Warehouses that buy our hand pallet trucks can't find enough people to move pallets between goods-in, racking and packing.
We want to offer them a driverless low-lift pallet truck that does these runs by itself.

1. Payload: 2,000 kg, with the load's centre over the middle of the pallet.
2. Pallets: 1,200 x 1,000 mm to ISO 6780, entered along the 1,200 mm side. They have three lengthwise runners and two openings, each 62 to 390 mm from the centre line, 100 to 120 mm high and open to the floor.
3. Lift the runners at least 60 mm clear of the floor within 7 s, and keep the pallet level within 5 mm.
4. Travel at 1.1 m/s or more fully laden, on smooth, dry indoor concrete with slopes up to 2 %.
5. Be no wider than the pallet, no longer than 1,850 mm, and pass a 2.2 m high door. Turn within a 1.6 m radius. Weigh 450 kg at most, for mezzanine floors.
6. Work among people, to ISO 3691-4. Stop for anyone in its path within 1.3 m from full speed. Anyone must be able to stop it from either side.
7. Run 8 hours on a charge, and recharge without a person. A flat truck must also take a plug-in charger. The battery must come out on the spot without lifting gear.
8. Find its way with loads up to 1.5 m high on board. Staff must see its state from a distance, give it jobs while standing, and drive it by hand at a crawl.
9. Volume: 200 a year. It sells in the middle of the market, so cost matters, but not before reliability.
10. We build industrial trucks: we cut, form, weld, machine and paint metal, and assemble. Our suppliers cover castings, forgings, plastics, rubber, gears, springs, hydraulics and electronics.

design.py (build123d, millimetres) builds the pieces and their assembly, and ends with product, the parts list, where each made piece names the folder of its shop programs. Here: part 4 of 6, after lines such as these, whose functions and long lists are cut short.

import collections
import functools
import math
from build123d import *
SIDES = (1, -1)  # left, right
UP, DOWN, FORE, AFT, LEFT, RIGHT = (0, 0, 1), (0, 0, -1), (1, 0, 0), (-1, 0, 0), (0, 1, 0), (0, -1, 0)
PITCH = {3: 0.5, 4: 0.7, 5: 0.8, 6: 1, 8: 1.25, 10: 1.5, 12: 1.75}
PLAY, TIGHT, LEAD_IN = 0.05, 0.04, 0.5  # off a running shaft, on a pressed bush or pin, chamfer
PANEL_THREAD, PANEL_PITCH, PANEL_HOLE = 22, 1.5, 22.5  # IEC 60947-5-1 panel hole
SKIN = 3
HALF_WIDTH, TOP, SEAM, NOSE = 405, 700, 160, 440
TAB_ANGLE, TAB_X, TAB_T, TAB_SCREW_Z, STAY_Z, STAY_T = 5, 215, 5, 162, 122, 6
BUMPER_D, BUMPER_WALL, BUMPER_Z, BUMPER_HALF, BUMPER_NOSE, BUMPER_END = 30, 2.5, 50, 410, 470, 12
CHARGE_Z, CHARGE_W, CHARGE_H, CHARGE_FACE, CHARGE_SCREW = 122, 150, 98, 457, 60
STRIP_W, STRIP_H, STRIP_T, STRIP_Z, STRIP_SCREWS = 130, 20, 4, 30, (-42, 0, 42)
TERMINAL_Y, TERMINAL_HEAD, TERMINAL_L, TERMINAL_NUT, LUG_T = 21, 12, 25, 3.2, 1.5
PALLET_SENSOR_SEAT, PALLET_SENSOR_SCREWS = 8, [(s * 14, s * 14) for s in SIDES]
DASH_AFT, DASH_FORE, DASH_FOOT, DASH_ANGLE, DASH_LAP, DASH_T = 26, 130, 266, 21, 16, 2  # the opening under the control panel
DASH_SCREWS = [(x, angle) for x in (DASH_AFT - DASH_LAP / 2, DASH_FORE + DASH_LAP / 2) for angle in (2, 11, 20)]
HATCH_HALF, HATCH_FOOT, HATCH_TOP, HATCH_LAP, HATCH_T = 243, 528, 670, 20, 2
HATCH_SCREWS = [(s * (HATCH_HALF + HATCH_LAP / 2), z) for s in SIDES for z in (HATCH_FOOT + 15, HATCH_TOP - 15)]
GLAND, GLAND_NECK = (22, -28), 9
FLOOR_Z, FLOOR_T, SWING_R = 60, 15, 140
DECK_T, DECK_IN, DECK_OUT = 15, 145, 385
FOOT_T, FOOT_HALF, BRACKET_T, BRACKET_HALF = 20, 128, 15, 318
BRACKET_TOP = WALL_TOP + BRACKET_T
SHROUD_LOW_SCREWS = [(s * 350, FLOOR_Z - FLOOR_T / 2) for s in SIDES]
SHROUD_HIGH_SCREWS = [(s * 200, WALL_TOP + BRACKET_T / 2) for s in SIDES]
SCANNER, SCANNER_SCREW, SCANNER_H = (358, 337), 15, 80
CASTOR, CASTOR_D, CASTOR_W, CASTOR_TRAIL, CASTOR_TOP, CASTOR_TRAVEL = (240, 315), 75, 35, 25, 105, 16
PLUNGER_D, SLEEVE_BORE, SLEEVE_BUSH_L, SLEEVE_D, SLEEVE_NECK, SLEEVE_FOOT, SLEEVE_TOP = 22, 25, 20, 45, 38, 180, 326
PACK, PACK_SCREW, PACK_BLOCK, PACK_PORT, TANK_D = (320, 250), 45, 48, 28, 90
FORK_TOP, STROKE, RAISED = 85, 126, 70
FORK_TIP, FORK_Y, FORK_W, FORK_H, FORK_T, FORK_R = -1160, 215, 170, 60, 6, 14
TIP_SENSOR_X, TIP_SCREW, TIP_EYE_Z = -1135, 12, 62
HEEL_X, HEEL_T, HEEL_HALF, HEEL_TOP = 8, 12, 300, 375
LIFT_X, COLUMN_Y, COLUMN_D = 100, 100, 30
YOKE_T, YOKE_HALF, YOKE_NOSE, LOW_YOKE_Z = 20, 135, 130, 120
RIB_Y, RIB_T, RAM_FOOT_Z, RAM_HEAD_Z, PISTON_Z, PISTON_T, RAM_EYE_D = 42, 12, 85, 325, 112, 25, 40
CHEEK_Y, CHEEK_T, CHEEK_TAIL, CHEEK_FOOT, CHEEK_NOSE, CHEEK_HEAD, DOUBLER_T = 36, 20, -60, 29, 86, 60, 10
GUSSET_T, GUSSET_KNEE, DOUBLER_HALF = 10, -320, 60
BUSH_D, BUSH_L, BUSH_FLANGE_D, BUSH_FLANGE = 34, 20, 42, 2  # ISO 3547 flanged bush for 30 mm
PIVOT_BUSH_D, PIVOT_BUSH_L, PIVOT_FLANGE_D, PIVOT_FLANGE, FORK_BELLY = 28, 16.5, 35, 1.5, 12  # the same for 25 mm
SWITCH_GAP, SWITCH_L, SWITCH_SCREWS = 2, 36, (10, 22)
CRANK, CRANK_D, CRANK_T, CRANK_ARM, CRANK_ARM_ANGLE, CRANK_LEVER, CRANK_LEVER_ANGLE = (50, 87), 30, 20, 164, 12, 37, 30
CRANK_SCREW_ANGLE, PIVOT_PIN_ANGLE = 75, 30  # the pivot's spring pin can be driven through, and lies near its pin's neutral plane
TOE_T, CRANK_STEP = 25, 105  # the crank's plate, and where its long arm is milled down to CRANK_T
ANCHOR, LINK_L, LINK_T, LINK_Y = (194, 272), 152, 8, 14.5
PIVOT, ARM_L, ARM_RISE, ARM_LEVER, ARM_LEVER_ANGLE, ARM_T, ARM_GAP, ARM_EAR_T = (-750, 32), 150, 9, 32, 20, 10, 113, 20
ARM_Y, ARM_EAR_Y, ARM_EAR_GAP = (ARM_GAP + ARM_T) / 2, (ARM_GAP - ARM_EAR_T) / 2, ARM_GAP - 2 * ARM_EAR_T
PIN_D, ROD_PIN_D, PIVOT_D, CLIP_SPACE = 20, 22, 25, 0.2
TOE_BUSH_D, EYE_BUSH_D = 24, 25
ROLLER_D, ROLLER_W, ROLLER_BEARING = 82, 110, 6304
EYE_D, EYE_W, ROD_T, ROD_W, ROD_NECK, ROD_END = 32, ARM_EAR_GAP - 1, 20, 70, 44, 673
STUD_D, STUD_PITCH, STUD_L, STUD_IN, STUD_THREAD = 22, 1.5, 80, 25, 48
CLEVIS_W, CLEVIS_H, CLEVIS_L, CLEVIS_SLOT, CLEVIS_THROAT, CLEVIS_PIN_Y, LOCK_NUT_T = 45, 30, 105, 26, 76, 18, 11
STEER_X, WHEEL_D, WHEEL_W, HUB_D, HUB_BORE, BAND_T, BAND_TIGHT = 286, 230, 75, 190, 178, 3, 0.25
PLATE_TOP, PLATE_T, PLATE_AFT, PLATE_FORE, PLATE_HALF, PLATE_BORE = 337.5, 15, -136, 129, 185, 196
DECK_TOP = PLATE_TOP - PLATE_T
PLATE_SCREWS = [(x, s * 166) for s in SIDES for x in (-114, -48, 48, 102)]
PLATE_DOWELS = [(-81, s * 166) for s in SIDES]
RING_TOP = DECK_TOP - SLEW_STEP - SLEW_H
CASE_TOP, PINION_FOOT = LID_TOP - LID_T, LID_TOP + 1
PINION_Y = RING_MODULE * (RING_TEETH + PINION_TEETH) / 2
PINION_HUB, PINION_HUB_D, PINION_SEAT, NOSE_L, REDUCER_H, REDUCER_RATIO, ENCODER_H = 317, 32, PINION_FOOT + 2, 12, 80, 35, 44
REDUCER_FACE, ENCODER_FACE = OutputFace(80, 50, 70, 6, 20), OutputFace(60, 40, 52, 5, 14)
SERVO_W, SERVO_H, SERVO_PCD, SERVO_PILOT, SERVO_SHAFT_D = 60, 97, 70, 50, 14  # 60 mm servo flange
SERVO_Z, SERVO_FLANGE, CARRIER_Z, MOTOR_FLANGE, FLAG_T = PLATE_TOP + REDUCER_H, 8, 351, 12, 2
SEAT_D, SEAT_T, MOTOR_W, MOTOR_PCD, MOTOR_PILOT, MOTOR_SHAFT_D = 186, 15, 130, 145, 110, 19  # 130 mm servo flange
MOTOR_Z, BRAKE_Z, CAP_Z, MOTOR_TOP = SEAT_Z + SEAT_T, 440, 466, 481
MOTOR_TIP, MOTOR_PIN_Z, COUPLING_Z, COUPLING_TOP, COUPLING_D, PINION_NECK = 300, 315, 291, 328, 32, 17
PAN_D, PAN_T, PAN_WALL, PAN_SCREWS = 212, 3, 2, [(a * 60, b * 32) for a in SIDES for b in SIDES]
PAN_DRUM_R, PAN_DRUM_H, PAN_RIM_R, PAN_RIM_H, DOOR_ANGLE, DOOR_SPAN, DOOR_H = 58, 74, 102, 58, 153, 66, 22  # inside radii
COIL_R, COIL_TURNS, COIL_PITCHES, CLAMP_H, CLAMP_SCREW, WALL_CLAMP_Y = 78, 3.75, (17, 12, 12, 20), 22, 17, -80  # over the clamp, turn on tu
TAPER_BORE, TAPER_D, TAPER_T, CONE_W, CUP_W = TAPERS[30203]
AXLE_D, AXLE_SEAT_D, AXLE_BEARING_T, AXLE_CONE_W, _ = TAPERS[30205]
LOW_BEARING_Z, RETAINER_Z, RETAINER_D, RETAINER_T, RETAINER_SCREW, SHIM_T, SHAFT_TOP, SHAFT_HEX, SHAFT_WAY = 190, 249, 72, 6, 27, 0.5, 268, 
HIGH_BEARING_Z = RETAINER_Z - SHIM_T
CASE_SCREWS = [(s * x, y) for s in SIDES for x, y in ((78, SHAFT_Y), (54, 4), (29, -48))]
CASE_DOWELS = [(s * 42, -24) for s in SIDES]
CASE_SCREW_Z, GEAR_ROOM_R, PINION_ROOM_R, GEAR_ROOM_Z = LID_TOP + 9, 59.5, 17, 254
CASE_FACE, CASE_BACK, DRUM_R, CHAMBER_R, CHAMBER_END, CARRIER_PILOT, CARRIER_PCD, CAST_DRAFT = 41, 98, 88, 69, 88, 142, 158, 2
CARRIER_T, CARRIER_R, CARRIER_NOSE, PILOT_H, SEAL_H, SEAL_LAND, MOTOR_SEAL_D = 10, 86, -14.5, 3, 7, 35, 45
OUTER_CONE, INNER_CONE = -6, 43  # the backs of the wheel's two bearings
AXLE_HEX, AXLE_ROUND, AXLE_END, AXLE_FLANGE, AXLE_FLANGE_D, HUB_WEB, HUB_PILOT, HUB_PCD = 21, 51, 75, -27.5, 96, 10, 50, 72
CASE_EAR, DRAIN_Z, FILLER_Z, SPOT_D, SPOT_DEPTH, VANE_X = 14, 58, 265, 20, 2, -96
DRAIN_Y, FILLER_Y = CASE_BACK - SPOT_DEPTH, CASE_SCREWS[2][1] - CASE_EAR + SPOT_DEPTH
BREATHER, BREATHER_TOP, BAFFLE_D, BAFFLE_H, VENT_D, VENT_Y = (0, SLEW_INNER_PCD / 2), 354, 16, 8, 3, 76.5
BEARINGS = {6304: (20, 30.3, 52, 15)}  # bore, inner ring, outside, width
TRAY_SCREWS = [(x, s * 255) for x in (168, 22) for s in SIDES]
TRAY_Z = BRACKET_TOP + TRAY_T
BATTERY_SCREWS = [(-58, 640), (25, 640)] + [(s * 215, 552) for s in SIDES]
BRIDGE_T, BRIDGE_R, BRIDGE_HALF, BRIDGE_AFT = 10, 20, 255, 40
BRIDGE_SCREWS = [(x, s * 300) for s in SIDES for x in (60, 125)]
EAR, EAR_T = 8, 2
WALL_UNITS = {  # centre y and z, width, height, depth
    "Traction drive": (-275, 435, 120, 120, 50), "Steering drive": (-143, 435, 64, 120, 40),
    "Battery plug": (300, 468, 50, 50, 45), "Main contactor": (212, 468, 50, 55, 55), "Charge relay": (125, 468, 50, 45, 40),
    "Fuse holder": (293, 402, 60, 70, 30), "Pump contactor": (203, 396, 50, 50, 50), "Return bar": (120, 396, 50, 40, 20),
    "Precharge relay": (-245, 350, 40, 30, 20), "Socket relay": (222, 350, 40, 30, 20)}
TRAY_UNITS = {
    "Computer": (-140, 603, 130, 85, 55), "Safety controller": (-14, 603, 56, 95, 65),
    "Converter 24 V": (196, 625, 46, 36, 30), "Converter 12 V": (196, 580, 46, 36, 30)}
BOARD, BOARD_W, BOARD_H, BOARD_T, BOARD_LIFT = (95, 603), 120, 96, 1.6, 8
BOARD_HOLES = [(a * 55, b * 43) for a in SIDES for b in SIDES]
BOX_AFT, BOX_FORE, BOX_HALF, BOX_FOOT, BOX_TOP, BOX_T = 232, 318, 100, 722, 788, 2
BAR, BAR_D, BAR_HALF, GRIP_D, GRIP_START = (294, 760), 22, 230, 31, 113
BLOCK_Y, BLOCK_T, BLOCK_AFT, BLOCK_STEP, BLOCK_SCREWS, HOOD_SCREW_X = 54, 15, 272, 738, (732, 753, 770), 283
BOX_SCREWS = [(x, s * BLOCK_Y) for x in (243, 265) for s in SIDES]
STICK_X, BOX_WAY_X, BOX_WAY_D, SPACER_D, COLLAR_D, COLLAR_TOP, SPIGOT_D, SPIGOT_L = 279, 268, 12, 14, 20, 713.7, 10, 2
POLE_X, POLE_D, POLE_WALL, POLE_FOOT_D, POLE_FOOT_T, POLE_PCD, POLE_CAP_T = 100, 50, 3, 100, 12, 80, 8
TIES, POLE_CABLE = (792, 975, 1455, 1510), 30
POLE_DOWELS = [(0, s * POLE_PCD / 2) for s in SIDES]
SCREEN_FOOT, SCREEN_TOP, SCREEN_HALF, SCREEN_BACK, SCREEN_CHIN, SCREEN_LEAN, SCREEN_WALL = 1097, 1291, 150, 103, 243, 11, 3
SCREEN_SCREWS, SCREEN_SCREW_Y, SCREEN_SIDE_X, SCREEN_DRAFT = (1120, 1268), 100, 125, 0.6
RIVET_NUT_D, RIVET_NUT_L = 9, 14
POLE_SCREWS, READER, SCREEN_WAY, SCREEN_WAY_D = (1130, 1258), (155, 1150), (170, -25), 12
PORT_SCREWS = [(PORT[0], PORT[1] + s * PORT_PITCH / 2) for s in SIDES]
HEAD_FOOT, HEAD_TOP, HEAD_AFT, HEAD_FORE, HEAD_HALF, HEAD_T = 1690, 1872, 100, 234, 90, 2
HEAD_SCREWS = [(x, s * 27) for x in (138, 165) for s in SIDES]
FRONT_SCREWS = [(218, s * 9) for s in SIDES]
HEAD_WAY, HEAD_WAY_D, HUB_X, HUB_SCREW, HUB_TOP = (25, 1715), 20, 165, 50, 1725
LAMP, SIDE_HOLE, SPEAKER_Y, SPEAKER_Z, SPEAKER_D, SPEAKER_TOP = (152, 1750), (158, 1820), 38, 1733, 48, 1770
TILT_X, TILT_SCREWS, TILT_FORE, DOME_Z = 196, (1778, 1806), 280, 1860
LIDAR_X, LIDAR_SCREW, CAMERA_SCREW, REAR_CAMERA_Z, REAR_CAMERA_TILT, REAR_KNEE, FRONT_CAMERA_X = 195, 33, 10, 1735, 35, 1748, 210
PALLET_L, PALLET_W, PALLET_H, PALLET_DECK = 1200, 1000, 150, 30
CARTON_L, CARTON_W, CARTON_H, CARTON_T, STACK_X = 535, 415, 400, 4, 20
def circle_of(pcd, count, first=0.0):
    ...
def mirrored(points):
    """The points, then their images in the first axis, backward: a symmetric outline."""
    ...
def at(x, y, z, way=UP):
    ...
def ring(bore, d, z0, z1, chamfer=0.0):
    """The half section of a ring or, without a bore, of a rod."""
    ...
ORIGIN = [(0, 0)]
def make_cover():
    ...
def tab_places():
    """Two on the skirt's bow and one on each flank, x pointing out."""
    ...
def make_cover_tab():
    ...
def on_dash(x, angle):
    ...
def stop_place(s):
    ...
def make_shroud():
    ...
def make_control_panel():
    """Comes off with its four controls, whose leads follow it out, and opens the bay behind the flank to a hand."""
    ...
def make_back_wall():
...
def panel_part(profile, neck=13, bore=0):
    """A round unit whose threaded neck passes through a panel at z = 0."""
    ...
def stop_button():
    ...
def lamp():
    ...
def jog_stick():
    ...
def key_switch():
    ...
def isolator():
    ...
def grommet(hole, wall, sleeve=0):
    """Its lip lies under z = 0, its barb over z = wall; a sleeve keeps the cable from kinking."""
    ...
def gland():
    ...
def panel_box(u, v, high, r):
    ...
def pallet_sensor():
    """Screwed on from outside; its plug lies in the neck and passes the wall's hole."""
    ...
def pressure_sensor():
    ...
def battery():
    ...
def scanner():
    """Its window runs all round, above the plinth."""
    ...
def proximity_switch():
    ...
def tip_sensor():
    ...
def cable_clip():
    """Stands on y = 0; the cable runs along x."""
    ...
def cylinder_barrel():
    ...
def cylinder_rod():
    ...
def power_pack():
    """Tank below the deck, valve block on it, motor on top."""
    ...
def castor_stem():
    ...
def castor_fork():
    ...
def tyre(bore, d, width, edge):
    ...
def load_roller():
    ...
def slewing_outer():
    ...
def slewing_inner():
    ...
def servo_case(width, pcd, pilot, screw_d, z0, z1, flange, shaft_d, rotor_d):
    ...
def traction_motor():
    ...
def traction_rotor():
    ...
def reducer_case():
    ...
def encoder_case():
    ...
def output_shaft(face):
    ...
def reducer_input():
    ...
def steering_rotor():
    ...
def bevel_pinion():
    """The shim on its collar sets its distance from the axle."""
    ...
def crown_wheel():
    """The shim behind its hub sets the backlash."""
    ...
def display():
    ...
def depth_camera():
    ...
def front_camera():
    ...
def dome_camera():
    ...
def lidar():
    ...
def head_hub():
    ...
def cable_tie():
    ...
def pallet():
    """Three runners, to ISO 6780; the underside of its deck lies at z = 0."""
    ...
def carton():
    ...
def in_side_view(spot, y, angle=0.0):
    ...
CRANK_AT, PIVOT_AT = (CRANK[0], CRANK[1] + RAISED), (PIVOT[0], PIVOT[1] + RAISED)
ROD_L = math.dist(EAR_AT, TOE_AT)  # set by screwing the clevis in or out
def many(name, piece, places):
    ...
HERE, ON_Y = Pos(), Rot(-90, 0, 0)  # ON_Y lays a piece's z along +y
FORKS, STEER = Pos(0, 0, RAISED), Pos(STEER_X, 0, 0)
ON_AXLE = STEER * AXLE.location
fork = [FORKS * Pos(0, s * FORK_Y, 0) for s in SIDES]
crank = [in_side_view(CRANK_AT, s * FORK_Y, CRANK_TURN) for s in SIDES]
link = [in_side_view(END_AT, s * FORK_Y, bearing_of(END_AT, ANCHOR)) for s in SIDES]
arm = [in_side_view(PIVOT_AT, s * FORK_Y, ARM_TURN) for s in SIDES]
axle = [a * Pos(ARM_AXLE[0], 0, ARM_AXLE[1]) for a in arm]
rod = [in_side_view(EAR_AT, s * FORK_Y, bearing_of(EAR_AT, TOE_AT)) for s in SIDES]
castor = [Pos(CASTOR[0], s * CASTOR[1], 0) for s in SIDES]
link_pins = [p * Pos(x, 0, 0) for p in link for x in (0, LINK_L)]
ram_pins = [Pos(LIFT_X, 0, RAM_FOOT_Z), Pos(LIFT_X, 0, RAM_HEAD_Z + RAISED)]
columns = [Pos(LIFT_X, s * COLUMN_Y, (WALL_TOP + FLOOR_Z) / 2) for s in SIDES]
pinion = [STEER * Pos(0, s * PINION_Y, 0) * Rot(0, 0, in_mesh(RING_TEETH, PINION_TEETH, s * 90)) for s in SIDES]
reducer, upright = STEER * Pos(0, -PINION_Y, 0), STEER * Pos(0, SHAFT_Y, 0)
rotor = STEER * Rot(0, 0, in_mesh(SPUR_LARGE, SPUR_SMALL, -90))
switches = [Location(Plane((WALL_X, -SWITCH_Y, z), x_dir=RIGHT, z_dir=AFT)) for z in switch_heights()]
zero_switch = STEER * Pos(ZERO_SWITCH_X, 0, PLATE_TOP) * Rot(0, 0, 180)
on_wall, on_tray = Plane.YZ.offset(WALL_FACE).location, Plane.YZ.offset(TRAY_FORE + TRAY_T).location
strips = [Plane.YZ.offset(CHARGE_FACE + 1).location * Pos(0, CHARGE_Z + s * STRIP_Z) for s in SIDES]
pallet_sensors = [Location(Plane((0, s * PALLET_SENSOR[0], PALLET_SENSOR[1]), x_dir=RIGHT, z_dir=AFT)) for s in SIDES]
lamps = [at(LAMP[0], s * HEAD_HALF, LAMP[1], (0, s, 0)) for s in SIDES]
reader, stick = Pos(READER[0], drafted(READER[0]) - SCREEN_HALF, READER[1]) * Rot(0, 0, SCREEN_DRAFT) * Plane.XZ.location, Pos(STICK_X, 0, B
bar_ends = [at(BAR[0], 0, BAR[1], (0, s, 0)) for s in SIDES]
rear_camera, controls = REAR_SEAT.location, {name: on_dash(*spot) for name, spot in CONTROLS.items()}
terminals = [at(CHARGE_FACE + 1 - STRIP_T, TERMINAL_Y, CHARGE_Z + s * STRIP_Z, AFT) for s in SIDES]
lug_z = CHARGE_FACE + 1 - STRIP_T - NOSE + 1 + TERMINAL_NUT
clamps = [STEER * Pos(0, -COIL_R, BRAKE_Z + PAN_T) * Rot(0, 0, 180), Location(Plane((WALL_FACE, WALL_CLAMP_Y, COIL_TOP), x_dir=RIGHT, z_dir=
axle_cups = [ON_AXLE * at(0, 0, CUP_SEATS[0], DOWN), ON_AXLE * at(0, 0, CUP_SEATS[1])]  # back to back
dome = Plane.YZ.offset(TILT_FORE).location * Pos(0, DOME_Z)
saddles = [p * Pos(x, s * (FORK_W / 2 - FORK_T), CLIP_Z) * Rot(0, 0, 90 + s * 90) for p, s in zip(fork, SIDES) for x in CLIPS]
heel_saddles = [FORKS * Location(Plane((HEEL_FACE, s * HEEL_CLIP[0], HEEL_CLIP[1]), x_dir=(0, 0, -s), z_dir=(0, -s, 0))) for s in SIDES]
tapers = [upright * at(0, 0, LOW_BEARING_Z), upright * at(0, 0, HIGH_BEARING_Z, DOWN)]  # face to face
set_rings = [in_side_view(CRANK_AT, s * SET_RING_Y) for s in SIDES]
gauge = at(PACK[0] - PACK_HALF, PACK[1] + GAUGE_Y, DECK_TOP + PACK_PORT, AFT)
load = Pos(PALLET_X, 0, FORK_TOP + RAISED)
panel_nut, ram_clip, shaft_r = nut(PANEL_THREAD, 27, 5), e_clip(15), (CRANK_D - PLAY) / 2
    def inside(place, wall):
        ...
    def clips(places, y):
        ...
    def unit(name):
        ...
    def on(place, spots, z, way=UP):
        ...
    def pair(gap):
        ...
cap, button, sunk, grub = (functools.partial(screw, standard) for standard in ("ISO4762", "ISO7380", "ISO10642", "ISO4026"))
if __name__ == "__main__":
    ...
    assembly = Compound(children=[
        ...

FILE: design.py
        *many("Bumper plug", revolved((0, -14), (BUMPER_D / 2 - BUMPER_WALL, -14), (BUMPER_D / 2 - BUMPER_WALL + 0.4, -11), (BUMPER_D / 2 - BUMPER_WALL + 0.4, 0), (BUMPER_D / 2, 0), (BUMPER_D / 2, 6, 5), (0, 6)), [at(BUMPER_END, s * BUMPER_HALF, BUMPER_Z, AFT) for s in SIDES]),  # Bumper plug
        *many("Lug bush", wrapped_bush(PIN_D, PIN_D + 3, CRANK_T), [in_side_view(ANCHOR, s * FORK_Y) * ON_Y for s in SIDES]),  # Lug bush
        *many("Sleeve bush", wrapped_bush(PLUNGER_D, SLEEVE_BORE, SLEEVE_BUSH_L), [p * Pos(0, 0, z) for p in castor for z in (SLEEVE_TOP - SLEEVE_BUSH_L / 2 - 1, SLEEVE_FOOT + SLEEVE_BUSH_L / 2 + 1)]),  # Sleeve bush
        *many("Plate dowel", revolved(*ring(0, 10, 0, 28, 1)), on(STEER, PLATE_DOWELS, DECK_TOP - DECK_T + 1)),  # Plate dowel
        *many("Lift switch", proximity_switch(), switches),  # Lift switch
        *many("Lift switch screw", cap(4, 20), [p * Pos(x, 0, 14) for p in switches for x in SWITCH_SCREWS]),  # Lift switch screw
        Pos(LIFT_X, 0, 0) * cylinder_barrel(),  # Cylinder barrel-1
        Pos(LIFT_X, 0, RAISED) * cylinder_rod(),  # Cylinder rod-1
        *many("Cylinder pin", make_cylinder_pin(), [p * ON_Y for p in ram_pins]),  # Cylinder pin
        *many("Cylinder clip", ram_clip, clips([p * Rot(0, 90, 0) for p in ram_pins], RAM_CLIP_Y)),  # Cylinder clip
        *many("Cylinder set screw", grub(8, 10), [p * at(-(PIN_D - PLAY) / 2 - 10, 0, 0, AFT) for p in ram_pins]),  # Cylinder set screw
        *many("Column", make_column(), columns),  # Column
        *many("Column clip", e_clip(24), [p * Rot(180, 0, 0) * Pos(0, 0, COLUMN_CLIP_Z) for p in columns]),  # Column clip
        *many("Column set screw", grub(8, 16), [at(LIFT_X - (COLUMN_D - PLAY) / 2 - 16, s * COLUMN_Y, FLOOR_Z - FOOT_T / 2, AFT) for s in SIDES]),  # Column set screw

        *many("Fork", make_fork(), fork),  # Fork
        *many("Fork nose", make_fork_nose(), fork),  # Fork nose
        *many("Heel stop", make_heel_stop(), fork),  # Heel stop
        *many("Doubler", make_doubler(), [p * Pos(0, s * (FORK_W / 2 - FORK_T - DOUBLER_T / 2), 0) for p in fork for s in SIDES]),  # Doubler
        *many("Cheek", make_cheek(), [p * Pos(0, s * CHEEK_Y, 0) for p in fork for s in SIDES]),  # Cheek
        *many("Gusset", make_gusset(), [p * Pos(0, 0, CHEEK_FOOT + GUSSET_T / 2) * Rot(turn, 0, 0) for p in fork for turn in (0, 180)]),  # Gusset
        FORKS * make_heel_plate(),  # Heel plate-1
        FORKS * Pos(0, 0, LOW_YOKE_Z) * make_lower_yoke(),  # Lower yoke-1
        FORKS * Pos(0, 0, HEEL_TOP - YOKE_T) * make_upper_yoke(),  # Upper yoke-1
        *many("Rib", make_rib(), [FORKS * Pos(0, s * RIB_Y, 0) for s in SIDES]),  # Rib
        *many("Shouldered bush", flanged_bush(CRANK_D, BUSH_D, BUSH_L, BUSH_FLANGE_D, BUSH_FLANGE), [p * at(CRANK[0], s * (CHEEK_Y + CHEEK_T / 2), CRANK[1], (0, s, 0)) for p in fork for s in SIDES] + [FORKS * Pos(LIFT_X, s * COLUMN_Y, z) for z in (LOW_YOKE_Z + YOKE_T, HEEL_TOP) for s in SIDES]),  # Shouldered bush
        *many("Pivot bush", flanged_bush(PIVOT_D, PIVOT_BUSH_D, PIVOT_BUSH_L, PIVOT_FLANGE_D, PIVOT_FLANGE), [p * at(PIVOT[0], s * (FORK_W / 2 - FORK_T - DOUBLER_T), PIVOT[1], (0, -s, 0)) for p in fork for s in SIDES]),  # Pivot bush
        *many("Tip sensor", tip_sensor(), fork),  # Tip sensor
        *many("Tip sensor screw", sunk(4, 12), [p * Pos(TIP_SENSOR_X, s * TIP_SCREW, FORK_TOP) for p in fork for s in SIDES]),  # Tip sensor screw
        *many("Cable clip", cable_clip(), saddles + heel_saddles),  # Cable clip
        *many("Cable clip screw", sunk(6, 16), [p * at(0, -FORK_T, 0, RIGHT) for p in saddles]),  # Cable clip screw
        *many("Heel clip screw", sunk(6, 20), [p * at(0, -HEEL_T, 0, RIGHT) for p in heel_saddles]),  # Heel clip screw

        in_side_view(CRANK_AT, 0) * ON_Y * make_crank_shaft(),  # Crank shaft-1
        *many("Crank collar", set_ring(), [p * ON_Y for p in set_rings]),  # Crank collar
        *many("Collar set screw", grub(8, 8), [p * at(shaft_r + 8, 0, 0, FORE) for p in set_rings]),  # Collar set screw
        *many("Bell crank", make_bell_crank(), crank),  # Bell crank
        *many("Crank set screw", grub(8, 16), [p * CRANK_SCREW_WAY.location * Pos(0, 0, shaft_r + 16) for p in crank]),  # Crank set screw
        *many("Crank end bush", wrapped_bush(PIN_D, PIN_D + 3, CRANK_T), [p * in_side_view(CRANK_END, 0) * ON_Y for p in crank]),  # Crank end bush
        *many("Crank toe bush", wrapped_bush(PIN_D, TOE_BUSH_D, TOE_T), [p * in_side_view(CRANK_TOE, 0) * ON_Y for p in crank]),  # Crank toe bush
        *many("Link plate", make_link_plate(), [p * Pos(0, s * LINK_Y, 0) for p in link for s in SIDES]),  # Link plate
        *many("Link pin", make_link_pin(), [p * ON_Y for p in link_pins]),  # Link pin
        *many("Link clip", ram_clip, clips([Pos(p.position) * Rot(0, 180, 0) for p in link_pins], LINK_CLIP_Y)),  # Link clip
        *many("Push rod", make_push_rod(), rod),  # Push rod
        *many("Rod eye", make_rod_eye(), [p * Rot(0, 90, 0) * ON_Y for p in rod]),  # Rod eye
        *many("Rod pin", make_rod_pin(), [p * Rot(0, 90, 0) * ON_Y for p in rod]),  # Rod pin
        *many("Eye spring pin", spring_pin(5, 30), rod),  # Eye spring pin
        *many("Eye bush", wrapped_bush(ROD_PIN_D, EYE_BUSH_D, ARM_EAR_T), [p * in_side_view(ARM_EAR, s * ARM_EAR_Y) * ON_Y for p in arm for s in SIDES]),  # Eye bush
        *many("Rod stud", make_rod_stud(), [p * at(ROD_END - STUD_IN, 0, 0, FORE) for p in rod]),  # Rod stud
        *many("Lock nut", nut(STUD_D, 34, LOCK_NUT_T), [p * Plane.YZ.offset(ROD_L - CLEVIS_L - LOCK_NUT_T).location for p in rod]),  # Lock nut
        *many("Clevis", make_clevis(), [p * Pos(ROD_L, 0, 0) for p in rod]),  # Clevis
        *many("Clevis pin", make_clevis_pin(), [p * Pos(ROD_L, 0, 0) * Rot(0, 90, 0) * ON_Y for p in rod]),  # Clevis pin
        *many("Clevis spring pin", spring_pin(5, CLEVIS_H), [p * Pos(ROD_L, CLEVIS_PIN_Y, 0) for p in rod]),  # Clevis spring pin
        *many("Arm plate", make_arm_plate(), [p * Pos(0, s * ARM_Y, 0) for p in arm for s in SIDES]),  # Arm plate
        *many("Arm ear", make_arm_ear(), [p * Pos(0, s * ARM_EAR_Y, 0) for p in arm for s in SIDES]),  # Arm ear
        *many("Arm web", make_arm_web(), arm),  # Arm web
        *many("Pivot pin", make_pivot_pin(), [p * Rot(0, -PIVOT_PIN_ANGLE, 0) * ON_Y for p in arm]),  # Pivot pin
        *many("Pivot spring pin", spring_pin(6, 50), [p * Pos(0, ARM_EAR_Y, 0) * PIVOT_PIN_WAY.location for p in arm]),  # Pivot spring pin
        *many("Roller axle", make_roller_axle(), [p * Rot(0, 90, 0) * ON_Y for p in axle]),  # Roller axle
        *many("Axle spring pin", spring_pin(4, 36), [p * Pos(0, ARM_Y, 0) for p in axle]),  # Axle spring pin
        *many("Roller shim", tube(PIN_D + 0.1, 28, 0, (ARM_GAP - ROLLER_W) / 2), clips(axle, ROLLER_W / 2)),  # Roller shim
        *many("Roller sleeve", make_roller_sleeve(), [p * ON_Y for p in axle]),  # Roller sleeve
        *many("Load roller", load_roller(), [p * ON_Y for p in axle]),  # Load roller
        *many("Roller bearing inner", inner_ring(ROLLER_BEARING), clips(axle, ROLLER_W / 2 - BEARINGS[ROLLER_BEARING][3])),  # Roller bearing inner
        *many("Roller bearing outer", outer_ring(ROLLER_BEARING), clips(axle, ROLLER_W / 2 - BEARINGS[ROLLER_BEARING][3])),  # Roller bearing outer

        *many("Castor plunger", make_castor_plunger(), castor),  # Castor plunger
        *many("Castor spring", make_castor_spring(), [p * Pos(0, 0, CASTOR_TOP) for p in castor]),  # Castor spring
        *many("Castor washer", washer(10), [p * Pos(0, 0, SLEEVE_TOP) for p in castor]),  # Castor washer
        *many("Castor screw", cap(10, 20), [p * Pos(0, 0, SLEEVE_TOP + WIDE_WASHER[10][2]) for p in castor]),  # Castor screw
        *many("Castor stem", castor_stem(), castor),  # Castor stem
        *many("Castor fork", castor_fork(), castor),  # Castor fork
        *many("Castor wheel", tyre(12.1, CASTOR_D, CASTOR_W, 4), [p * Pos(-CASTOR_TRAIL, 0, CASTOR_D / 2) * ON_Y for p in castor]),  # Castor wheel
        *many("Scanner", scanner(), [Pos(SCANNER[0], s * SCANNER[1], FLOOR_Z) for s in SIDES]),  # Scanner
        *many("Scanner screw", cap(5, 25), [at(SCANNER[0] + k * SCANNER_SCREW, s * SCANNER[1], FLOOR_Z - FLOOR_T, DOWN) for s in SIDES for k in SIDES]),  # Scanner screw
        Pos(0, 0, CHARGE_Z) * make_charge_block(),  # Charge block-1
        *many("Contact strip", make_contact_strip(), strips),  # Contact strip
        *many("Contact screw", sunk(4, 25), [p * Pos(u, 0) for p in strips for u in STRIP_SCREWS]),  # Contact screw
        *many("Contact nut", nut(4, 7, 3.2), [at(NOSE, y, CHARGE_Z + s * STRIP_Z, AFT) for s in SIDES for y in STRIP_SCREWS]),  # Contact nut
        *many("Terminal stud", revolved((0, 0), (TERMINAL_HEAD / 2, 0), (TERMINAL_HEAD / 2, 2), (3, 2), (3, TERMINAL_L), (0, TERMINAL_L)), terminals),  # Terminal stud
        *many("Terminal nut", nut(6, 10, TERMINAL_NUT), [p * Pos(0, 0, z) for z in (lug_z - TERMINAL_NUT, lug_z + LUG_T) for p in terminals]),  # Terminal nut
        *many("Cable lug", tube(6.4, 12, 0, LUG_T), [p * Pos(0, 0, lug_z) for p in terminals]),  # Cable lug
        *many("Charge block screw", button(5, 20), [at(CHARGE_FACE - 3, s * CHARGE_SCREW, CHARGE_Z, FORE) for s in SIDES]),  # Charge block screw

        STEER * make_gear_housing(),  # Gear housing-1
        *many("Housing dowel", tube(0, 8, 0, 24), on(STEER, CASE_DOWELS, CASE_TOP - 11)),  # Housing dowel
        STEER * at(0, DRAIN_Y, DRAIN_Z, LEFT) * oil_plug(),  # Oil plug-1
        STEER * at(0, FILLER_Y, FILLER_Z, RIGHT) * oil_plug(),  # Filler plug-1
        upright * bevel_pinion(),  # Bevel pinion-1
        upright * Pos(0, 0, LOW_BEARING_Z + TAPER_T - CONE_W) * tube(TAPER_BORE + 0.1, 24, -SHIM_T, 0),  # Pinion shim-1
        *many("Shaft bearing inner", taper_cone(30203), tapers),  # Shaft bearing inner
        *many("Shaft bearing outer", taper_cup(30203), tapers),  # Shaft bearing outer
        upright * make_bearing_sleeve(),  # Bearing sleeve-1
        upright * tube(28, TAPER_D - 0.1, HIGH_BEARING_Z, RETAINER_Z),  # Bearing shim-1
        upright * make_bearing_retainer(),  # Bearing retainer-1
        *many("Retainer screw", sunk(6, 16), on(upright, pair(RETAINER_SCREW), RETAINER_Z + RETAINER_T)),  # Retainer screw
        upright * make_spur_wheel(),  # Spur wheel-1
        upright * Pos(0, 0, SHAFT_TOP + 0.5) * washer(6),  # Spur washer-1
        upright * Pos(0, 0, SHAFT_TOP + 0.5 + WIDE_WASHER[6][2]) * button(6, 16),  # Spur screw-1
        ON_AXLE * make_bearing_carrier(),  # Bearing carrier-1
        *many("Carrier screw", cap(8, 25), on(ON_AXLE, circle_of(CARRIER_PCD, 6), CASE_FACE - CARRIER_T, DOWN)),  # Carrier screw
        *many("Wheel bearing inner", taper_cone(30205), axle_cups),  # Wheel bearing inner
        *many("Wheel bearing outer", taper_cup(30205), axle_cups),  # Wheel bearing outer
        ON_AXLE * make_axle_sleeve(),  # Axle sleeve-1
        *many("Axle shim", tube(AXLE_D + 0.1, 35, 0, SHIM_T), [ON_AXLE * Pos(0, 0, z) for z in (INNER_CONE - AXLE_CONE_W - SHIM_T, INNER_CONE)]),  # Axle shim
        ON_AXLE * Pos(0, 0, CARRIER_NOSE + LEAD_IN) * lip_seal(SEAL_LAND, AXLE_SEAT_D),  # Shaft seal-1
        ON_AXLE * make_wheel_shaft(),  # Wheel shaft-1
        ON_AXLE * crown_wheel(),  # Crown wheel-1
        ON_AXLE * Pos(0, 0, AXLE_END + 0.5) * washer(8),  # Crown washer-1
        ON_AXLE * Pos(0, 0, AXLE_END + 0.5 + WIDE_WASHER[8][2]) * button(8, 20),  # Crown screw-1
        ON_AXLE * make_wheel_hub(),  # Wheel hub-1
        ON_AXLE * tube(HUB_D - BAND_TIGHT, HUB_D + 2 * BAND_T, -WHEEL_W / 2, WHEEL_W / 2),  # Tyre band-1
        ON_AXLE * tyre(HUB_D + 2 * BAND_T, WHEEL_D, WHEEL_W, 5),  # Tyre-1
        *many("Wheel screw", cap(10, 20), on(ON_AXLE, circle_of(HUB_PCD, 6), AXLE_FLANGE - HUB_WEB, DOWN)),  # Wheel screw
        STEER * make_housing_lid(),  # Housing lid-1
        STEER * make_ring_gear(),  # Ring gear-1
        STEER * at(0, 0, RING_TOP + PILOT_H, DOWN) * lip_seal(COUPLING_D, MOTOR_SEAL_D),  # Motor seal-1
        *many("Housing screw", cap(8, 25), on(STEER, CASE_SCREWS, CASE_SCREW_Z)),  # Housing screw
        STEER * slewing_inner(),  # Slewing inner ring-1
        STEER * slewing_outer(),  # Slewing outer ring-1
        STEER * make_motor_seat(),  # Motor seat-1
        STEER * make_zero_flag(),  # Zero flag-1
        *many("Seat screw", cap(8, 50), [STEER * Pos(*spot, MOTOR_Z + FLAG_T * (spot in FLAG_SCREWS)) for spot in SLEW_INNER_SCREWS]),  # Seat screw
        STEER * Pos(*BREATHER) * breather(),  # Breather-1
        STEER * traction_motor(),  # Traction motor-1
        STEER * revolved((46, BRAKE_Z), (56, BRAKE_Z), (56, CAP_Z), (12, CAP_Z), (12, BRAKE_Z + 6.3), (46, BRAKE_Z + 6.3)),  # Traction brake-1
        STEER * revolved((30, CAP_Z), (42, CAP_Z), (42, MOTOR_TOP, 5), (0, MOTOR_TOP), (0, CAP_Z + 6), (30, CAP_Z + 6)),  # Traction encoder-1
        rotor * traction_rotor(),  # Traction rotor-1
        rotor * make_motor_pinion(),  # Motor pinion-1
        rotor * Pos(0, 0, MOTOR_PIN_Z) * ON_Y * spring_pin(6, 30),  # Motor spring pin-1
        *many("Motor screw", cap(8, 25), on(STEER, circle_of(MOTOR_PCD, 4, 45), MOTOR_Z + MOTOR_FLANGE)),  # Motor screw
        STEER * make_cable_pan(),  # Cable pan-1
        STEER * Pos(0, 0, BRAKE_Z + PAN_T) * Rot(0, 0, DOOR_ANGLE - 180) * make_pan_drum(),  # Pan drum-1
        STEER * Pos(0, 0, BRAKE_Z + PAN_T) * make_pan_rim(),  # Pan rim-1
        *many("Pan screw", button(4, 10), on(STEER, PAN_SCREWS, BRAKE_Z + PAN_T)),  # Pan screw
        *many("Cable clamp", cable_clamp(), clamps),  # Cable clamp
        clamps[0] * Pos(0, CLAMP_SCREW, 5) * button(5, 8),  # Pan clamp screw-1
        clamps[1] * Pos(0, CLAMP_SCREW, 5) * cap(5, 12),  # Wall clamp screw-1
        STEER * make_drive_plate(),  # Drive plate-1
        *many("Slewing screw", cap(8, 30), on(STEER, SLEW_OUTER_SCREWS, PLATE_TOP)),  # Slewing screw
        *many("Drive plate screw", cap(12, 30), on(STEER, PLATE_SCREWS, PLATE_TOP)),  # Drive plate screw
        reducer * reducer_case(),  # Reducer case-1
        pinion[1] * output_shaft(REDUCER_FACE),  # Reducer output-1
        reducer * reducer_input(),  # Reducer input-1
        reducer * servo_case(SERVO_W, SERVO_PCD, SERVO_PILOT, 5, SERVO_Z, SERVO_Z + SERVO_H, SERVO_FLANGE, SERVO_SHAFT_D, 34),  # Steering motor-1
        reducer * steering_rotor(),  # Steering rotor-1
        *many("Steering motor screw", cap(5, 20), on(reducer, circle_of(SERVO_PCD, 4, 45), SERVO_Z + SERVO_FLANGE)),  # Steering motor screw
        STEER * Pos(0, PINION_Y, 0) * encoder_case(),  # Steering encoder-1
        pinion[0] * output_shaft(ENCODER_FACE),  # Encoder shaft-1
        *many("Reducer screw", sunk(6, 25), on(STEER, REDUCER_SCREWS, DECK_TOP, DOWN)),  # Reducer screw
        *many("Encoder screw", cap(5, 25), on(STEER, ENCODER_SCREWS, DECK_TOP, DOWN)),  # Encoder screw
        pinion[1] * make_steering_pinion(),  # Steering pinion-1
        pinion[0] * make_encoder_pinion(),  # Encoder pinion-1
        pinion[1] * at(0, 0, PINION_SEAT, DOWN) * washer(6),  # Pinion washer-1
        pinion[0] * at(0, 0, PINION_SEAT, DOWN) * washer(5),  # Encoder washer-1
        pinion[1] * at(0, 0, PINION_FOOT, DOWN) * cap(6, 12),  # Pinion screw-1
        pinion[0] * at(0, 0, PINION_FOOT, DOWN) * cap(5, 12),  # Encoder pinion screw-1
        zero_switch * proximity_switch(),  # Zero switch-1

        *many("Zero switch screw", cap(4, 20), [zero_switch * Pos(x, 0, 14) for x in SWITCH_SCREWS]),  # Zero switch screw

        unit("Traction drive"),  # Traction drive-1
        unit("Steering drive"),  # Steering drive-1
        unit("Battery plug"),  # Battery plug-1
        unit("Main contactor"),  # Main contactor-1
        unit("Charge relay"),  # Charge relay-1
        unit("Fuse holder"),  # Fuse holder-1
        unit("Pump contactor"),  # Pump contactor-1
        unit("Return bar"),  # Return bar-1
        unit("Precharge relay"),  # Precharge relay-1
        unit("Socket relay"),  # Socket relay-1
        *many("Wall unit screw", cap(5, 12), on(on_wall, [spot for u in WALL_UNITS.values() for spot in ears_of(u)], EAR_T)),  # Wall unit screw
        Pos(*PACK, DECK_TOP) * power_pack(),  # Power pack-1
        gauge * pressure_sensor(),  # Pressure sensor-1
        *many("Power pack screw", cap(8, 60), [Pos(PACK[0] + a * PACK_SCREW, PACK[1] + b * PACK_SCREW, DECK_TOP + PACK_BLOCK) for a in SIDES for b in SIDES]),  # Power pack screw
        HERE * make_battery_tray(),  # Battery tray-1
        *many("Tray screw", cap(8, 20), on(HERE, TRAY_SCREWS, TRAY_Z)),  # Tray screw
        HERE * battery(),  # Battery-1
        *many("Battery screw", button(8, 16), on(on_tray, BATTERY_SCREWS, 0)),  # Battery screw
        unit("Computer"),  # Computer-1
        unit("Safety controller"),  # Safety controller-1
        unit("Converter 24 V"),  # Converter 24 V-1
        unit("Converter 12 V"),  # Converter 12 V-1
        *many("Tray unit screw", cap(5, 8), on(on_tray, [spot for u in TRAY_UNITS.values() for spot in ears_of(u)], EAR_T)),  # Tray unit screw
        *many("Standoff", standoff(), on(on_tray * Pos(*BOARD), BOARD_HOLES, 0)),  # Standoff
        on_tray * Pos(*BOARD, BOARD_LIFT) * make_io_board(),  # IO board-1
        *many("Board screw", cap(3, 6), on(on_tray * Pos(*BOARD), BOARD_HOLES, BOARD_LIFT + BOARD_T)),  # Board screw
        HERE * make_pole_bridge(),  # Pole bridge-1
        *many("Bridge screw", cap(10, 25), on(HERE, BRIDGE_SCREWS, BRACKET_TOP + BRIDGE_T)),  # Bridge screw
        *many("Pole dowel", revolved(*ring(0, 5, 0, 24, LEAD_IN)), on(Pos(POLE_X, 0, 0), POLE_DOWELS, TOP - SKIN - BRIDGE_T)),  # Pole dowel

        HERE * make_shroud(),  # Shroud-1
        HERE * make_back_wall(),  # Back wall-1
        HERE * make_shroud_lip(),  # Shroud lip-1
        *many("Shroud screw", button(6, 12), [at(0, y, z, AFT) for y, z in SHROUD_LOW_SCREWS + SHROUD_HIGH_SCREWS]),  # Shroud screw
        HERE * make_battery_hatch(),  # Battery hatch-1
        *many("Hatch screw", button(5, 6), [at(-HATCH_T, y, z, AFT) for y, z in HATCH_SCREWS]),  # Hatch screw
        *many("Stop button", stop_button(), [stop_place(s) for s in SIDES]),  # Stop button
        *many("Stop button nut", panel_nut, [inside(stop_place(s), SKIN + 0.15) for s in SIDES]),  # Stop button nut
        *many("Pallet sensor", pallet_sensor(), pallet_sensors),  # Pallet sensor
        *many("Pallet sensor screw", cap(4, 12), [place for p in pallet_sensors for place in on(p, PALLET_SENSOR_SCREWS, PALLET_SENSOR_SEAT)]),  # Pallet sensor screw
        HERE * make_control_panel(),  # Control panel-1
        *many("Control panel screw", button(5, 6), [on_dash(*spot) for spot in DASH_SCREWS]),  # Control panel screw
        controls["Isolator"] * isolator(),  # Isolator-1
        controls["Key switch"] * key_switch(),  # Key switch-1
        controls["Reset button"] * panel_part([(14, 0), (14, 8), (11, 8), (11, 11, 2), (0, 11)], 30),  # Reset button-1
        controls["Charge socket"] * panel_part([(15, 0), (15, 3), (13, 3), (13, 16, 3), (0, 16)], 25),  # Charge socket-1
        *many("Control nut", panel_nut, [inside(p, DASH_T + 0.15) for p in controls.values()]),  # Control nut
        Pos(*GLAND, TOP) * gland(),  # Gland-1
        inside(Pos(*GLAND, TOP), SKIN) * panel_nut,  # Gland nut-1
        HERE * make_cover(),  # Cover-1
        *many("Cover tab", make_cover_tab(), [p * Pos(-0.06, 0, 0) for p in tab_places()]),  # Cover tab
        *many("Cover screw", sunk(4, 8), [p * at(0, 0, TAB_SCREW_Z, FORE) for p in tab_places()]),  # Cover screw

        *many("Handle spacer", make_handle_spacer(), on(HERE, BOX_SCREWS, 0)),  # Handle spacer
        HERE * make_handle_base(),  # Handle base-1
        at(BOX_WAY_X, 0, BOX_FOOT + BOX_T, DOWN) * grommet(BOX_WAY_D, BOX_T),  # Handle grommet-1
        *many("Handle screw", cap(6, 50), on(HERE, BOX_SCREWS, BLOCK_STEP)),  # Handle screw
        *many("Bar block", make_bar_block(), [Pos(0, s * BLOCK_Y, 0) for s in SIDES]),  # Bar block
        *many("Bar block screw", button(4, 8), [at(BOX_FORE, s * BLOCK_Y, z, FORE) for s in SIDES for z in BLOCK_SCREWS]),  # Bar block screw
        HERE * make_handle_hood(),  # Handle hood-1
        *many("Hood screw", button(4, 8), [Pos(HOOD_SCREW_X, s * BLOCK_Y, BOX_TOP) for s in SIDES]),  # Hood screw
        stick * jog_stick(),  # Jog stick-1
        inside(stick, BOX_T) * panel_nut,  # Jog stick nut-1
        bar_ends[0] * make_handlebar(),  # Handlebar-1
        *many("Bar set screw", grub(6, 10), [at(BAR[0] - BAR_D / 2 - 10, s * BLOCK_Y, BAR[1], AFT) for s in SIDES]),  # Bar set screw
        *many("Grip", revolved((BAR_D / 2 - 0.35, GRIP_START), (GRIP_D / 2, GRIP_START, 2), (GRIP_D / 2, BAR_HALF + 4, 6), (8, BAR_HALF + 4), (8, BAR_HALF), (BAR_D / 2 - 0.35, BAR_HALF)), bar_ends),  # Grip
        *many("Grip collar", tube(BAR_D, GRIP_D - 3, BOX_HALF + 3, GRIP_START), bar_ends),  # Grip collar
        *many("Grip cap", revolved((0, BAR_HALF), (8, BAR_HALF), (8, BAR_HALF + 5.5, 1), (0, BAR_HALF + 5.5)), bar_ends),  # Grip cap

        Pos(POLE_X, 0, 0) * make_pole(),  # Pole-1
        Pos(POLE_X, 0, 0) * make_pole_foot(),  # Pole foot-1
        HERE * make_pole_cap(),  # Pole cap-1
        *many("Pole screw", cap(8, 25), on(Pos(POLE_X, 0, 0), circle_of(POLE_PCD, 4, 45), TOP + POLE_FOOT_T)),  # Pole screw
        *many("Cable tie", cable_tie(), [Pos(POLE_X, 0, z) for z in TIES]),  # Cable tie
        *many("Pole nut", tube(6, RIVET_NUT_D + 0.04, -RIVET_NUT_L, 0), [at(POLE_X + POLE_D / 2, 0, z, FORE) for z in POLE_SCREWS]),  # Pole nut
        HERE * make_screen_back(),  # Screen back-1
        *many("Screen back screw", cap(6, 16), [at(POLE_X + POLE_D / 2 + HEAD_T, 0, z, FORE) for z in POLE_SCREWS]),  # Screen back screw
        *many("Screen angle", make_screen_angle(), [Pos(0, 0, GLASS.origin.Z) * Rot(turn, 0, 0) for turn in (0, 180)]),  # Screen angle
        *many("Angle nut", clinch_nut(4), [p for s in SIDES for z in SCREEN_SCREWS for p in (at(SCREEN_BACK + 2 * HEAD_T, s * SCREEN_SCREW_Y, z, FORE), at(SCREEN_SIDE_X, s * (ANGLE_Y - HEAD_T), z, (0, -s, 0)))]),  # Angle nut
        *many("Screen angle screw", button(4, 6), [at(SCREEN_BACK, s * SCREEN_SCREW_Y, z, AFT) for s in SIDES for z in SCREEN_SCREWS]),  # Screen angle screw
        *many("Port nut", clinch_nut(4), [at(SCREEN_BACK + HEAD_T, *spot, FORE) for spot in PORT_SCREWS]),  # Port nut
        HERE * make_port_cover(),  # Port cover-1
        *many("Port screw", button(4, 6), [at(SCREEN_BACK - HEAD_T, *spot, AFT) for spot in PORT_SCREWS]),  # Port screw
        HERE * make_screen_case(),  # Screen case-1
        *many("Screen grommet", grommet(SCREEN_WAY_D, SCREEN_WALL, 18), [Pos(x, y, SCREEN_FOOT + drafted(x)) for x, y in mirrored([SCREEN_WAY])]),  # Screen grommet
        GLASS.location * display(),  # Display-1
        reader * panel_box(46, 46, 44, 8),  # Card reader-1
        inside(reader, SCREEN_WALL) * panel_nut,  # Card reader nut-1
        *many("Screen screw", button(4, 8), [at(SCREEN_SIDE_X, s * (SCREEN_HALF - drafted(SCREEN_SIDE_X - 3.8)), z, (0, s, 0)) for s in SIDES for z in SCREEN_SCREWS]),  # Screen screw
        HERE * make_head_frame(),  # Head frame-1
        at(HEAD_AFT, *HEAD_WAY, FORE) * grommet(HEAD_WAY_D, SKIN),  # Head grommet-1
        *many("Head side", make_head_side(), [Pos(0, s * (HEAD_HALF - HEAD_T / 2), 0) for s in SIDES]),  # Head side
        *many("Head nut", clinch_nut(6), on(HERE, HEAD_SCREWS, HEAD_FOOT + SKIN)),  # Head nut
        *many("Lidar nut", clinch_nut(4), [at(LIDAR_X, s * LIDAR_SCREW, HEAD_TOP - SKIN, DOWN) for s in SIDES]),  # Lidar nut
        *many("Tilt nut", clinch_nut(4), [at(TILT_X, s * (HEAD_HALF - HEAD_T), z, (0, -s, 0)) for s in SIDES for z in TILT_SCREWS]),  # Tilt nut
        *many("Head screw", cap(6, 16), on(HERE, HEAD_SCREWS, HEAD_FOOT - POLE_CAP_T, DOWN)),  # Head screw
        *many("Lamp", lamp(), lamps),  # Lamp
        *many("Lamp nut", panel_nut, [inside(p, HEAD_T) for p in lamps]),  # Lamp nut
        rear_camera * depth_camera(),  # Fork camera-1
        *many("Fork camera screw", button(4, 8), on(rear_camera, pair(CAMERA_SCREW), -HEAD_T, DOWN)),  # Fork camera screw
        HERE * make_camera_bracket(),  # Camera bracket-1
        *many("Bracket nut", clinch_nut(4), [at(HEAD_AFT - HEAD_T, s * CAMERA_SCREW, REAR_CAMERA_Z, AFT) for s in SIDES]),  # Bracket nut
        *many("Bracket screw", button(4, 8), [at(HEAD_AFT + SKIN, s * CAMERA_SCREW, REAR_CAMERA_Z, FORE) for s in SIDES]),  # Bracket screw
        HERE * head_hub(),  # Head hub-1
        *many("Hub screw", button(4, 10), [at(HUB_X, s * HUB_SCREW, HEAD_FOOT, DOWN) for s in SIDES]),  # Hub screw
        HERE * make_speaker_panel(),  # Speaker panel-1
        *many("Strap nut", clinch_nut(4), on(HERE, FRONT_SCREWS, HEAD_FOOT + SKIN + HEAD_T)),  # Strap nut
        *many("Front camera nut", clinch_nut(4), [at(FRONT_CAMERA_X, s * LIDAR_SCREW, SPEAKER_TOP - HEAD_T, DOWN) for s in SIDES]),  # Front camera nut
        *many("Speaker", revolved((0, -20), (14, -20), (14, -12), (SPEAKER_D / 2 + 3, -5), (SPEAKER_D / 2 + 3, -HEAD_T), (SPEAKER_D / 2, -HEAD_T), (SPEAKER_D / 2, 1), (0, 2)), [at(HEAD_FORE, s * SPEAKER_Y, SPEAKER_Z, FORE) for s in SIDES]),  # Speaker
        Pos(FRONT_CAMERA_X, 0, SPEAKER_TOP) * front_camera(),  # Front camera-1
        *many("Front camera screw", button(4, 8), [Pos(FRONT_CAMERA_X, s * LIDAR_SCREW, SPEAKER_TOP + 3) for s in SIDES]),  # Front camera screw
        HERE * make_camera_strap(),  # Camera strap-1
        *many("Strap screw", button(4, 10), on(HERE, FRONT_SCREWS, HEAD_FOOT - HEAD_T, DOWN)),  # Strap screw
        STRAP_SEAT.location * depth_camera(),  # Floor camera-1
        *many("Floor camera screw", button(4, 8), on(STRAP_SEAT.location, pair(CAMERA_SCREW), -HEAD_T, DOWN)),  # Floor camera screw
        HERE * make_tilt_bracket(),  # Tilt bracket-1
        *many("Tilt screw", button(4, 8), [at(TILT_X, s * (HEAD_HALF + SKIN), z, (0, s, 0)) for s in SIDES for z in TILT_SCREWS]),  # Tilt screw
        dome * dome_camera(),  # Dome camera-1
        *many("Dome screw", button(4, 10), on(dome, pair(CAMERA_SCREW), -SKIN, DOWN)),  # Dome screw
        Pos(LIDAR_X, 0, HEAD_TOP) * lidar(),  # Lidar-1
        *many("Lidar screw", button(4, 8), [Pos(LIDAR_X, s * LIDAR_SCREW, HEAD_TOP + 3) for s in SIDES]),  # Lidar screw

        load * pallet(),  # Pallet-1
        *many("Carton", carton(), [load * Pos(STACK_X + a * CARTON_L / 2, b * CARTON_W / 2, PALLET_DECK + layer * CARTON_H) for layer in (0, 1) for a in SIDES for b in SIDES]),  # Carton
    ])

    S235, S355, DC01, SHAFT, ALLOY = "mild steel S235", "structural steel S355", "steel DC01", "hardened shaft steel", "alloy steel 42CrMo4"
    DARK, FORK_GREY, BLACK, STEEL = "#2b333c paint", "#47484d paint", "#17191c paint", "steel"

    def made(material, finish, *names):
        return {name: {"folder": name.lower().replace(" ", "_"), "material": material, "finish": finish} for name in names}

    def standard(size, *names):
        return {name: {"bought": size} for name in names}

    def bought(what, finish, material, grams, **more):
        return {"bought": what, "finish": finish, "material": material, "grams": grams, **more}

    def thread(d, start, end, male=False, pitch=None):
        return {"male": male, "d": d, "pitch": pitch or PITCH[d], "from": start, "to": end}

    def threads(d, spots, z0, z1):
        return [thread(d, (u, v, z0), (u, v, z1)) for u, v in spots]

    NECK = [thread(PANEL_THREAD, (0, 0, 0), (0, 0, -11), True, PANEL_PITCH)]
    REDUCER_THREADS, ENCODER_THREADS = (threads(f.screw, circle_of(f.pcd, 4, 45), PLATE_TOP, PLATE_TOP + 12) for f in (REDUCER_FACE, ENCODER_FACE))
    REDUCER_END, ENCODER_END = (threads(f.screw, ORIGIN, PINION_SEAT + 0.5, PINION_SEAT + 14.5) for f in (REDUCER_FACE, ENCODER_FACE))
    TRACTION, STEERING = "servo motor 48 V 1570 W 5 Nm 3000 rpm, 130 flange, cross-drilled shaft, with spring-applied 10 N m brake for emergency stops of 7 kJ, and two-channel safety encoder", "servo motor 48 V 400 W 1.27 Nm 3000 rpm, 60 flange, with encoder"
    REDUCER, ENCODER = "planetary reducer 35:1, size 80, 120 N m, 20 mm shaft in taper roller bearings for 6 kN", "multi-turn absolute safety encoder 24 V 1 W, CANopen, 14 mm keyed shaft"
    BEVEL = "lapped pair of spiral bevel gears 10:52, module 2.5, case-hardened, from a gear cutter"
    TYRE = "press-on tyre 230 x 75, polyurethane cast on a steel band, 1000 kg"
    BALL = "ball bearing 6304-2RS, 20 x 52 x 15, 16 kN dynamic"
    TAPER, AXLE_TAPER = "tapered roller bearing 30203, 17 x 40 x 13.25", "tapered roller bearing 30205, 25 x 52 x 16.25"
    SLEWING, RAM, CASTORS, GRIPS = "four-point slewing bearing 134 x 240 x 23, sealed, 16 holes in its inner ring", "hydraulic cylinder 50/35 x 126, single-acting, 200 bar, with feed pipe and hose-burst valve", "stem castor 75 x 35 polyurethane, 250 kg", "lock-on handlebar grip for 22 mm"

    pieces = {
        **made(S355, DARK, "Floor plate", "Bulkhead", "Foot plate", "Top bracket", "Cylinder lug", "Web", "Deck", "Link lug", "Castor sleeve", "Pole bridge"),
        **made(S235, DARK, "Skirt", "Skirt stay", "Shroud", "Back wall", "Shroud lip", "Battery hatch", "Control panel"),
        **made(S235, BLACK, "Bumper", "Pole", "Pole foot", "Pole cap"),
        **made(S355, FORK_GREY, "Fork", "Fork nose", "Heel stop", "Doubler", "Cheek", "Gusset", "Heel plate", "Lower yoke", "Upper yoke", "Rib"),
        **made(S355, "zinc steel", "Bell crank", "Link plate", "Push rod", "Rod eye", "Rod stud", "Arm plate", "Arm ear", "Arm web", "Clevis", "Bearing retainer"),
        **made(SHAFT, STEEL, "Column", "Crank shaft", "Cylinder pin", "Link pin", "Roller axle", "Castor plunger"),
        **made(ALLOY, STEEL, "Pivot pin", "Rod pin", "Clevis pin"),
        **made("spring steel", "blackened steel", "Castor spring"),
        **made(ALLOY, "blackened steel", "Ring gear", "Steering pinion", "Encoder pinion", "Motor pinion", "Spur wheel", "Wheel shaft"),
        **made("steel C45", "blackened steel", "Bearing carrier", "Wheel hub", "Bearing sleeve", "Axle sleeve", "Roller sleeve"),
        **made("cast iron", BLACK, "Gear housing"),
        **made(S355, BLACK, "Drive plate"),
        **made(S235, "zinc steel", "Battery tray", "Cover tab", "Zero flag", "Housing lid", "Screen angle", "Cable pan", "Pan drum", "Pan rim", "Port cover"),
        **made("aluminium 6061-T6", "aluminium", "Motor seat", "Handle spacer", "Bar block", "Handlebar"),
        **made("stainless steel 304", "stainless steel", "Handle base", "Handle hood", "Camera strap"),
        **made("aluminium 5052-H32", "aluminium", "Tilt bracket", "Speaker panel"),
        **made(DC01, "#1c2226 paint", "Head frame", "Head side", "Screen back", "Camera bracket"),
        **made("ABS", "#aeb1b4 paint", "Cover"),
        **made("ABS", "#23282d plastic", "Screen case"),
        **made("acetal (POM)", "#17b04c plastic", "Charge block"),
        **made("copper", "nickel", "Contact strip"),
        **made("FR4", "green", "IO board"),
        **standard("ISO4762 M3x6", "Board screw"),
        **standard("ISO4762 M4x12", "Pallet sensor screw"),
        **standard("ISO4762 M4x20", "Lift switch screw", "Zero switch screw"),
        **standard("ISO4762 M5x8", "Tray unit screw"),
        **standard("ISO4762 M5x12", "Wall unit screw", "Encoder pinion screw", "Wall clamp screw"),
        **standard("ISO4762 M5x20", "Steering motor screw"),
        **standard("ISO4762 M5x25", "Scanner screw", "Encoder screw"),
        **standard("ISO4762 M6x12", "Pinion screw"),
        **standard("ISO4762 M6x16", "Screen back screw", "Head screw"),
        **standard("ISO4762 M6x50", "Handle screw"),
        **standard("ISO4762 M8x20", "Tray screw"),
        **standard("ISO4762 M8x25", "Carrier screw", "Housing screw", "Motor screw", "Pole screw"),
        **standard("ISO4762 M8x30", "Slewing screw"),
        **standard("ISO4762 M8x50", "Seat screw"),
        **standard("ISO4762 M8x60", "Power pack screw"),
        **standard("ISO4762 M10x20", "Castor screw", "Wheel screw"),
        **standard("ISO4762 M10x25", "Bridge screw"),
        **standard("ISO4762 M12x30", "Drive plate screw"),
        **standard("ISO7380 M4x6", "Screen angle screw", "Port screw"),
        **standard("ISO7380 M4x8", "Bar block screw", "Hood screw", "Floor camera screw", "Screen screw", "Front camera screw", "Tilt screw", "Lidar screw", "Fork camera screw", "Bracket screw"),
        **standard("ISO7380 M4x10", "Hub screw", "Dome screw", "Strap screw", "Pan screw"),
        **standard("ISO7380 M5x6", "Hatch screw", "Control panel screw"),
        **standard("ISO7380 M5x8", "Pan clamp screw"),
        **standard("ISO7380 M5x20", "Charge block screw"),
        **standard("ISO7380 M6x12", "Shroud screw"),
        **standard("ISO7380 M6x16", "Spur screw"),
        **standard("ISO7380 M8x16", "Battery screw"),
        **standard("ISO7380 M8x20", "Crown screw"),
        **standard("ISO10642 M4x8", "Cover screw"),
        **standard("ISO10642 M4x12", "Tip sensor screw"),
        **standard("ISO10642 M4x25", "Contact screw"),
        **standard("ISO10642 M6x16", "Cable clip screw", "Retainer screw"),
        **standard("ISO10642 M6x20", "Heel clip screw"),
        **standard("ISO10642 M6x25", "Reducer screw"),
        **standard("ISO4026 M6x10", "Bar set screw"),
        **standard("ISO4026 M8x8", "Collar set screw"),
        **standard("ISO4026 M8x10", "Cylinder set screw"),
        **standard("ISO4026 M8x16", "Column set screw", "Crank set screw"),
        **standard("ISO4032 M4", "Contact nut"),
        **standard("CLINCH M4", "Angle nut", "Lidar nut", "Tilt nut", "Strap nut", "Front camera nut", "Bracket nut", "Port nut"),
        **standard("CLINCH M5", "Skirt nut"),
        **standard("CLINCH M6", "Head nut"),
        **standard("ISO2338 8x24", "Housing dowel"),
        **standard("ISO2338 10x28", "Plate dowel"),
        **standard("ISO2338 5x24", "Pole dowel"),
        **{name: bought(f"wide washer ISO 7094 for M{d}", "zinc steel", STEEL, grams) for name, d, grams in (("Encoder washer", 5, 4), ("Pinion washer", 6, 5), ("Spur washer", 6, 5), ("Crown washer", 8, 13), ("Castor washer", 10, 19))},
        **{name: bought(f"E-clip DIN 6799 size {size}", "blackened steel", "spring steel", grams) for name, size, grams in (("Cylinder clip", 15, 4), ("Link clip", 15, 4), ("Column clip", 24, 12))},
        **{name: bought(f"spring pin ISO 8752 {size}", "blackened steel", "spring steel", grams) for name, size, grams in (
            ("Motor spring pin", "6 x 30", 4), ("Clevis spring pin", "5 x 30", 3), ("Eye spring pin", "5 x 30", 3), ("Pivot spring pin", "6 x 50", 7), ("Axle spring pin", "4 x 36", 2))},
        **{name: bought(f"wrapped bush ISO 3547 {size}, PTFE-lined", "bronze", "bronze", grams) for name, size, grams in (
            ("Lug bush", "20 x 23 x 20", 15), ("Crank end bush", "20 x 23 x 20", 15), ("Sleeve bush", "22 x 25 x 20", 17))},
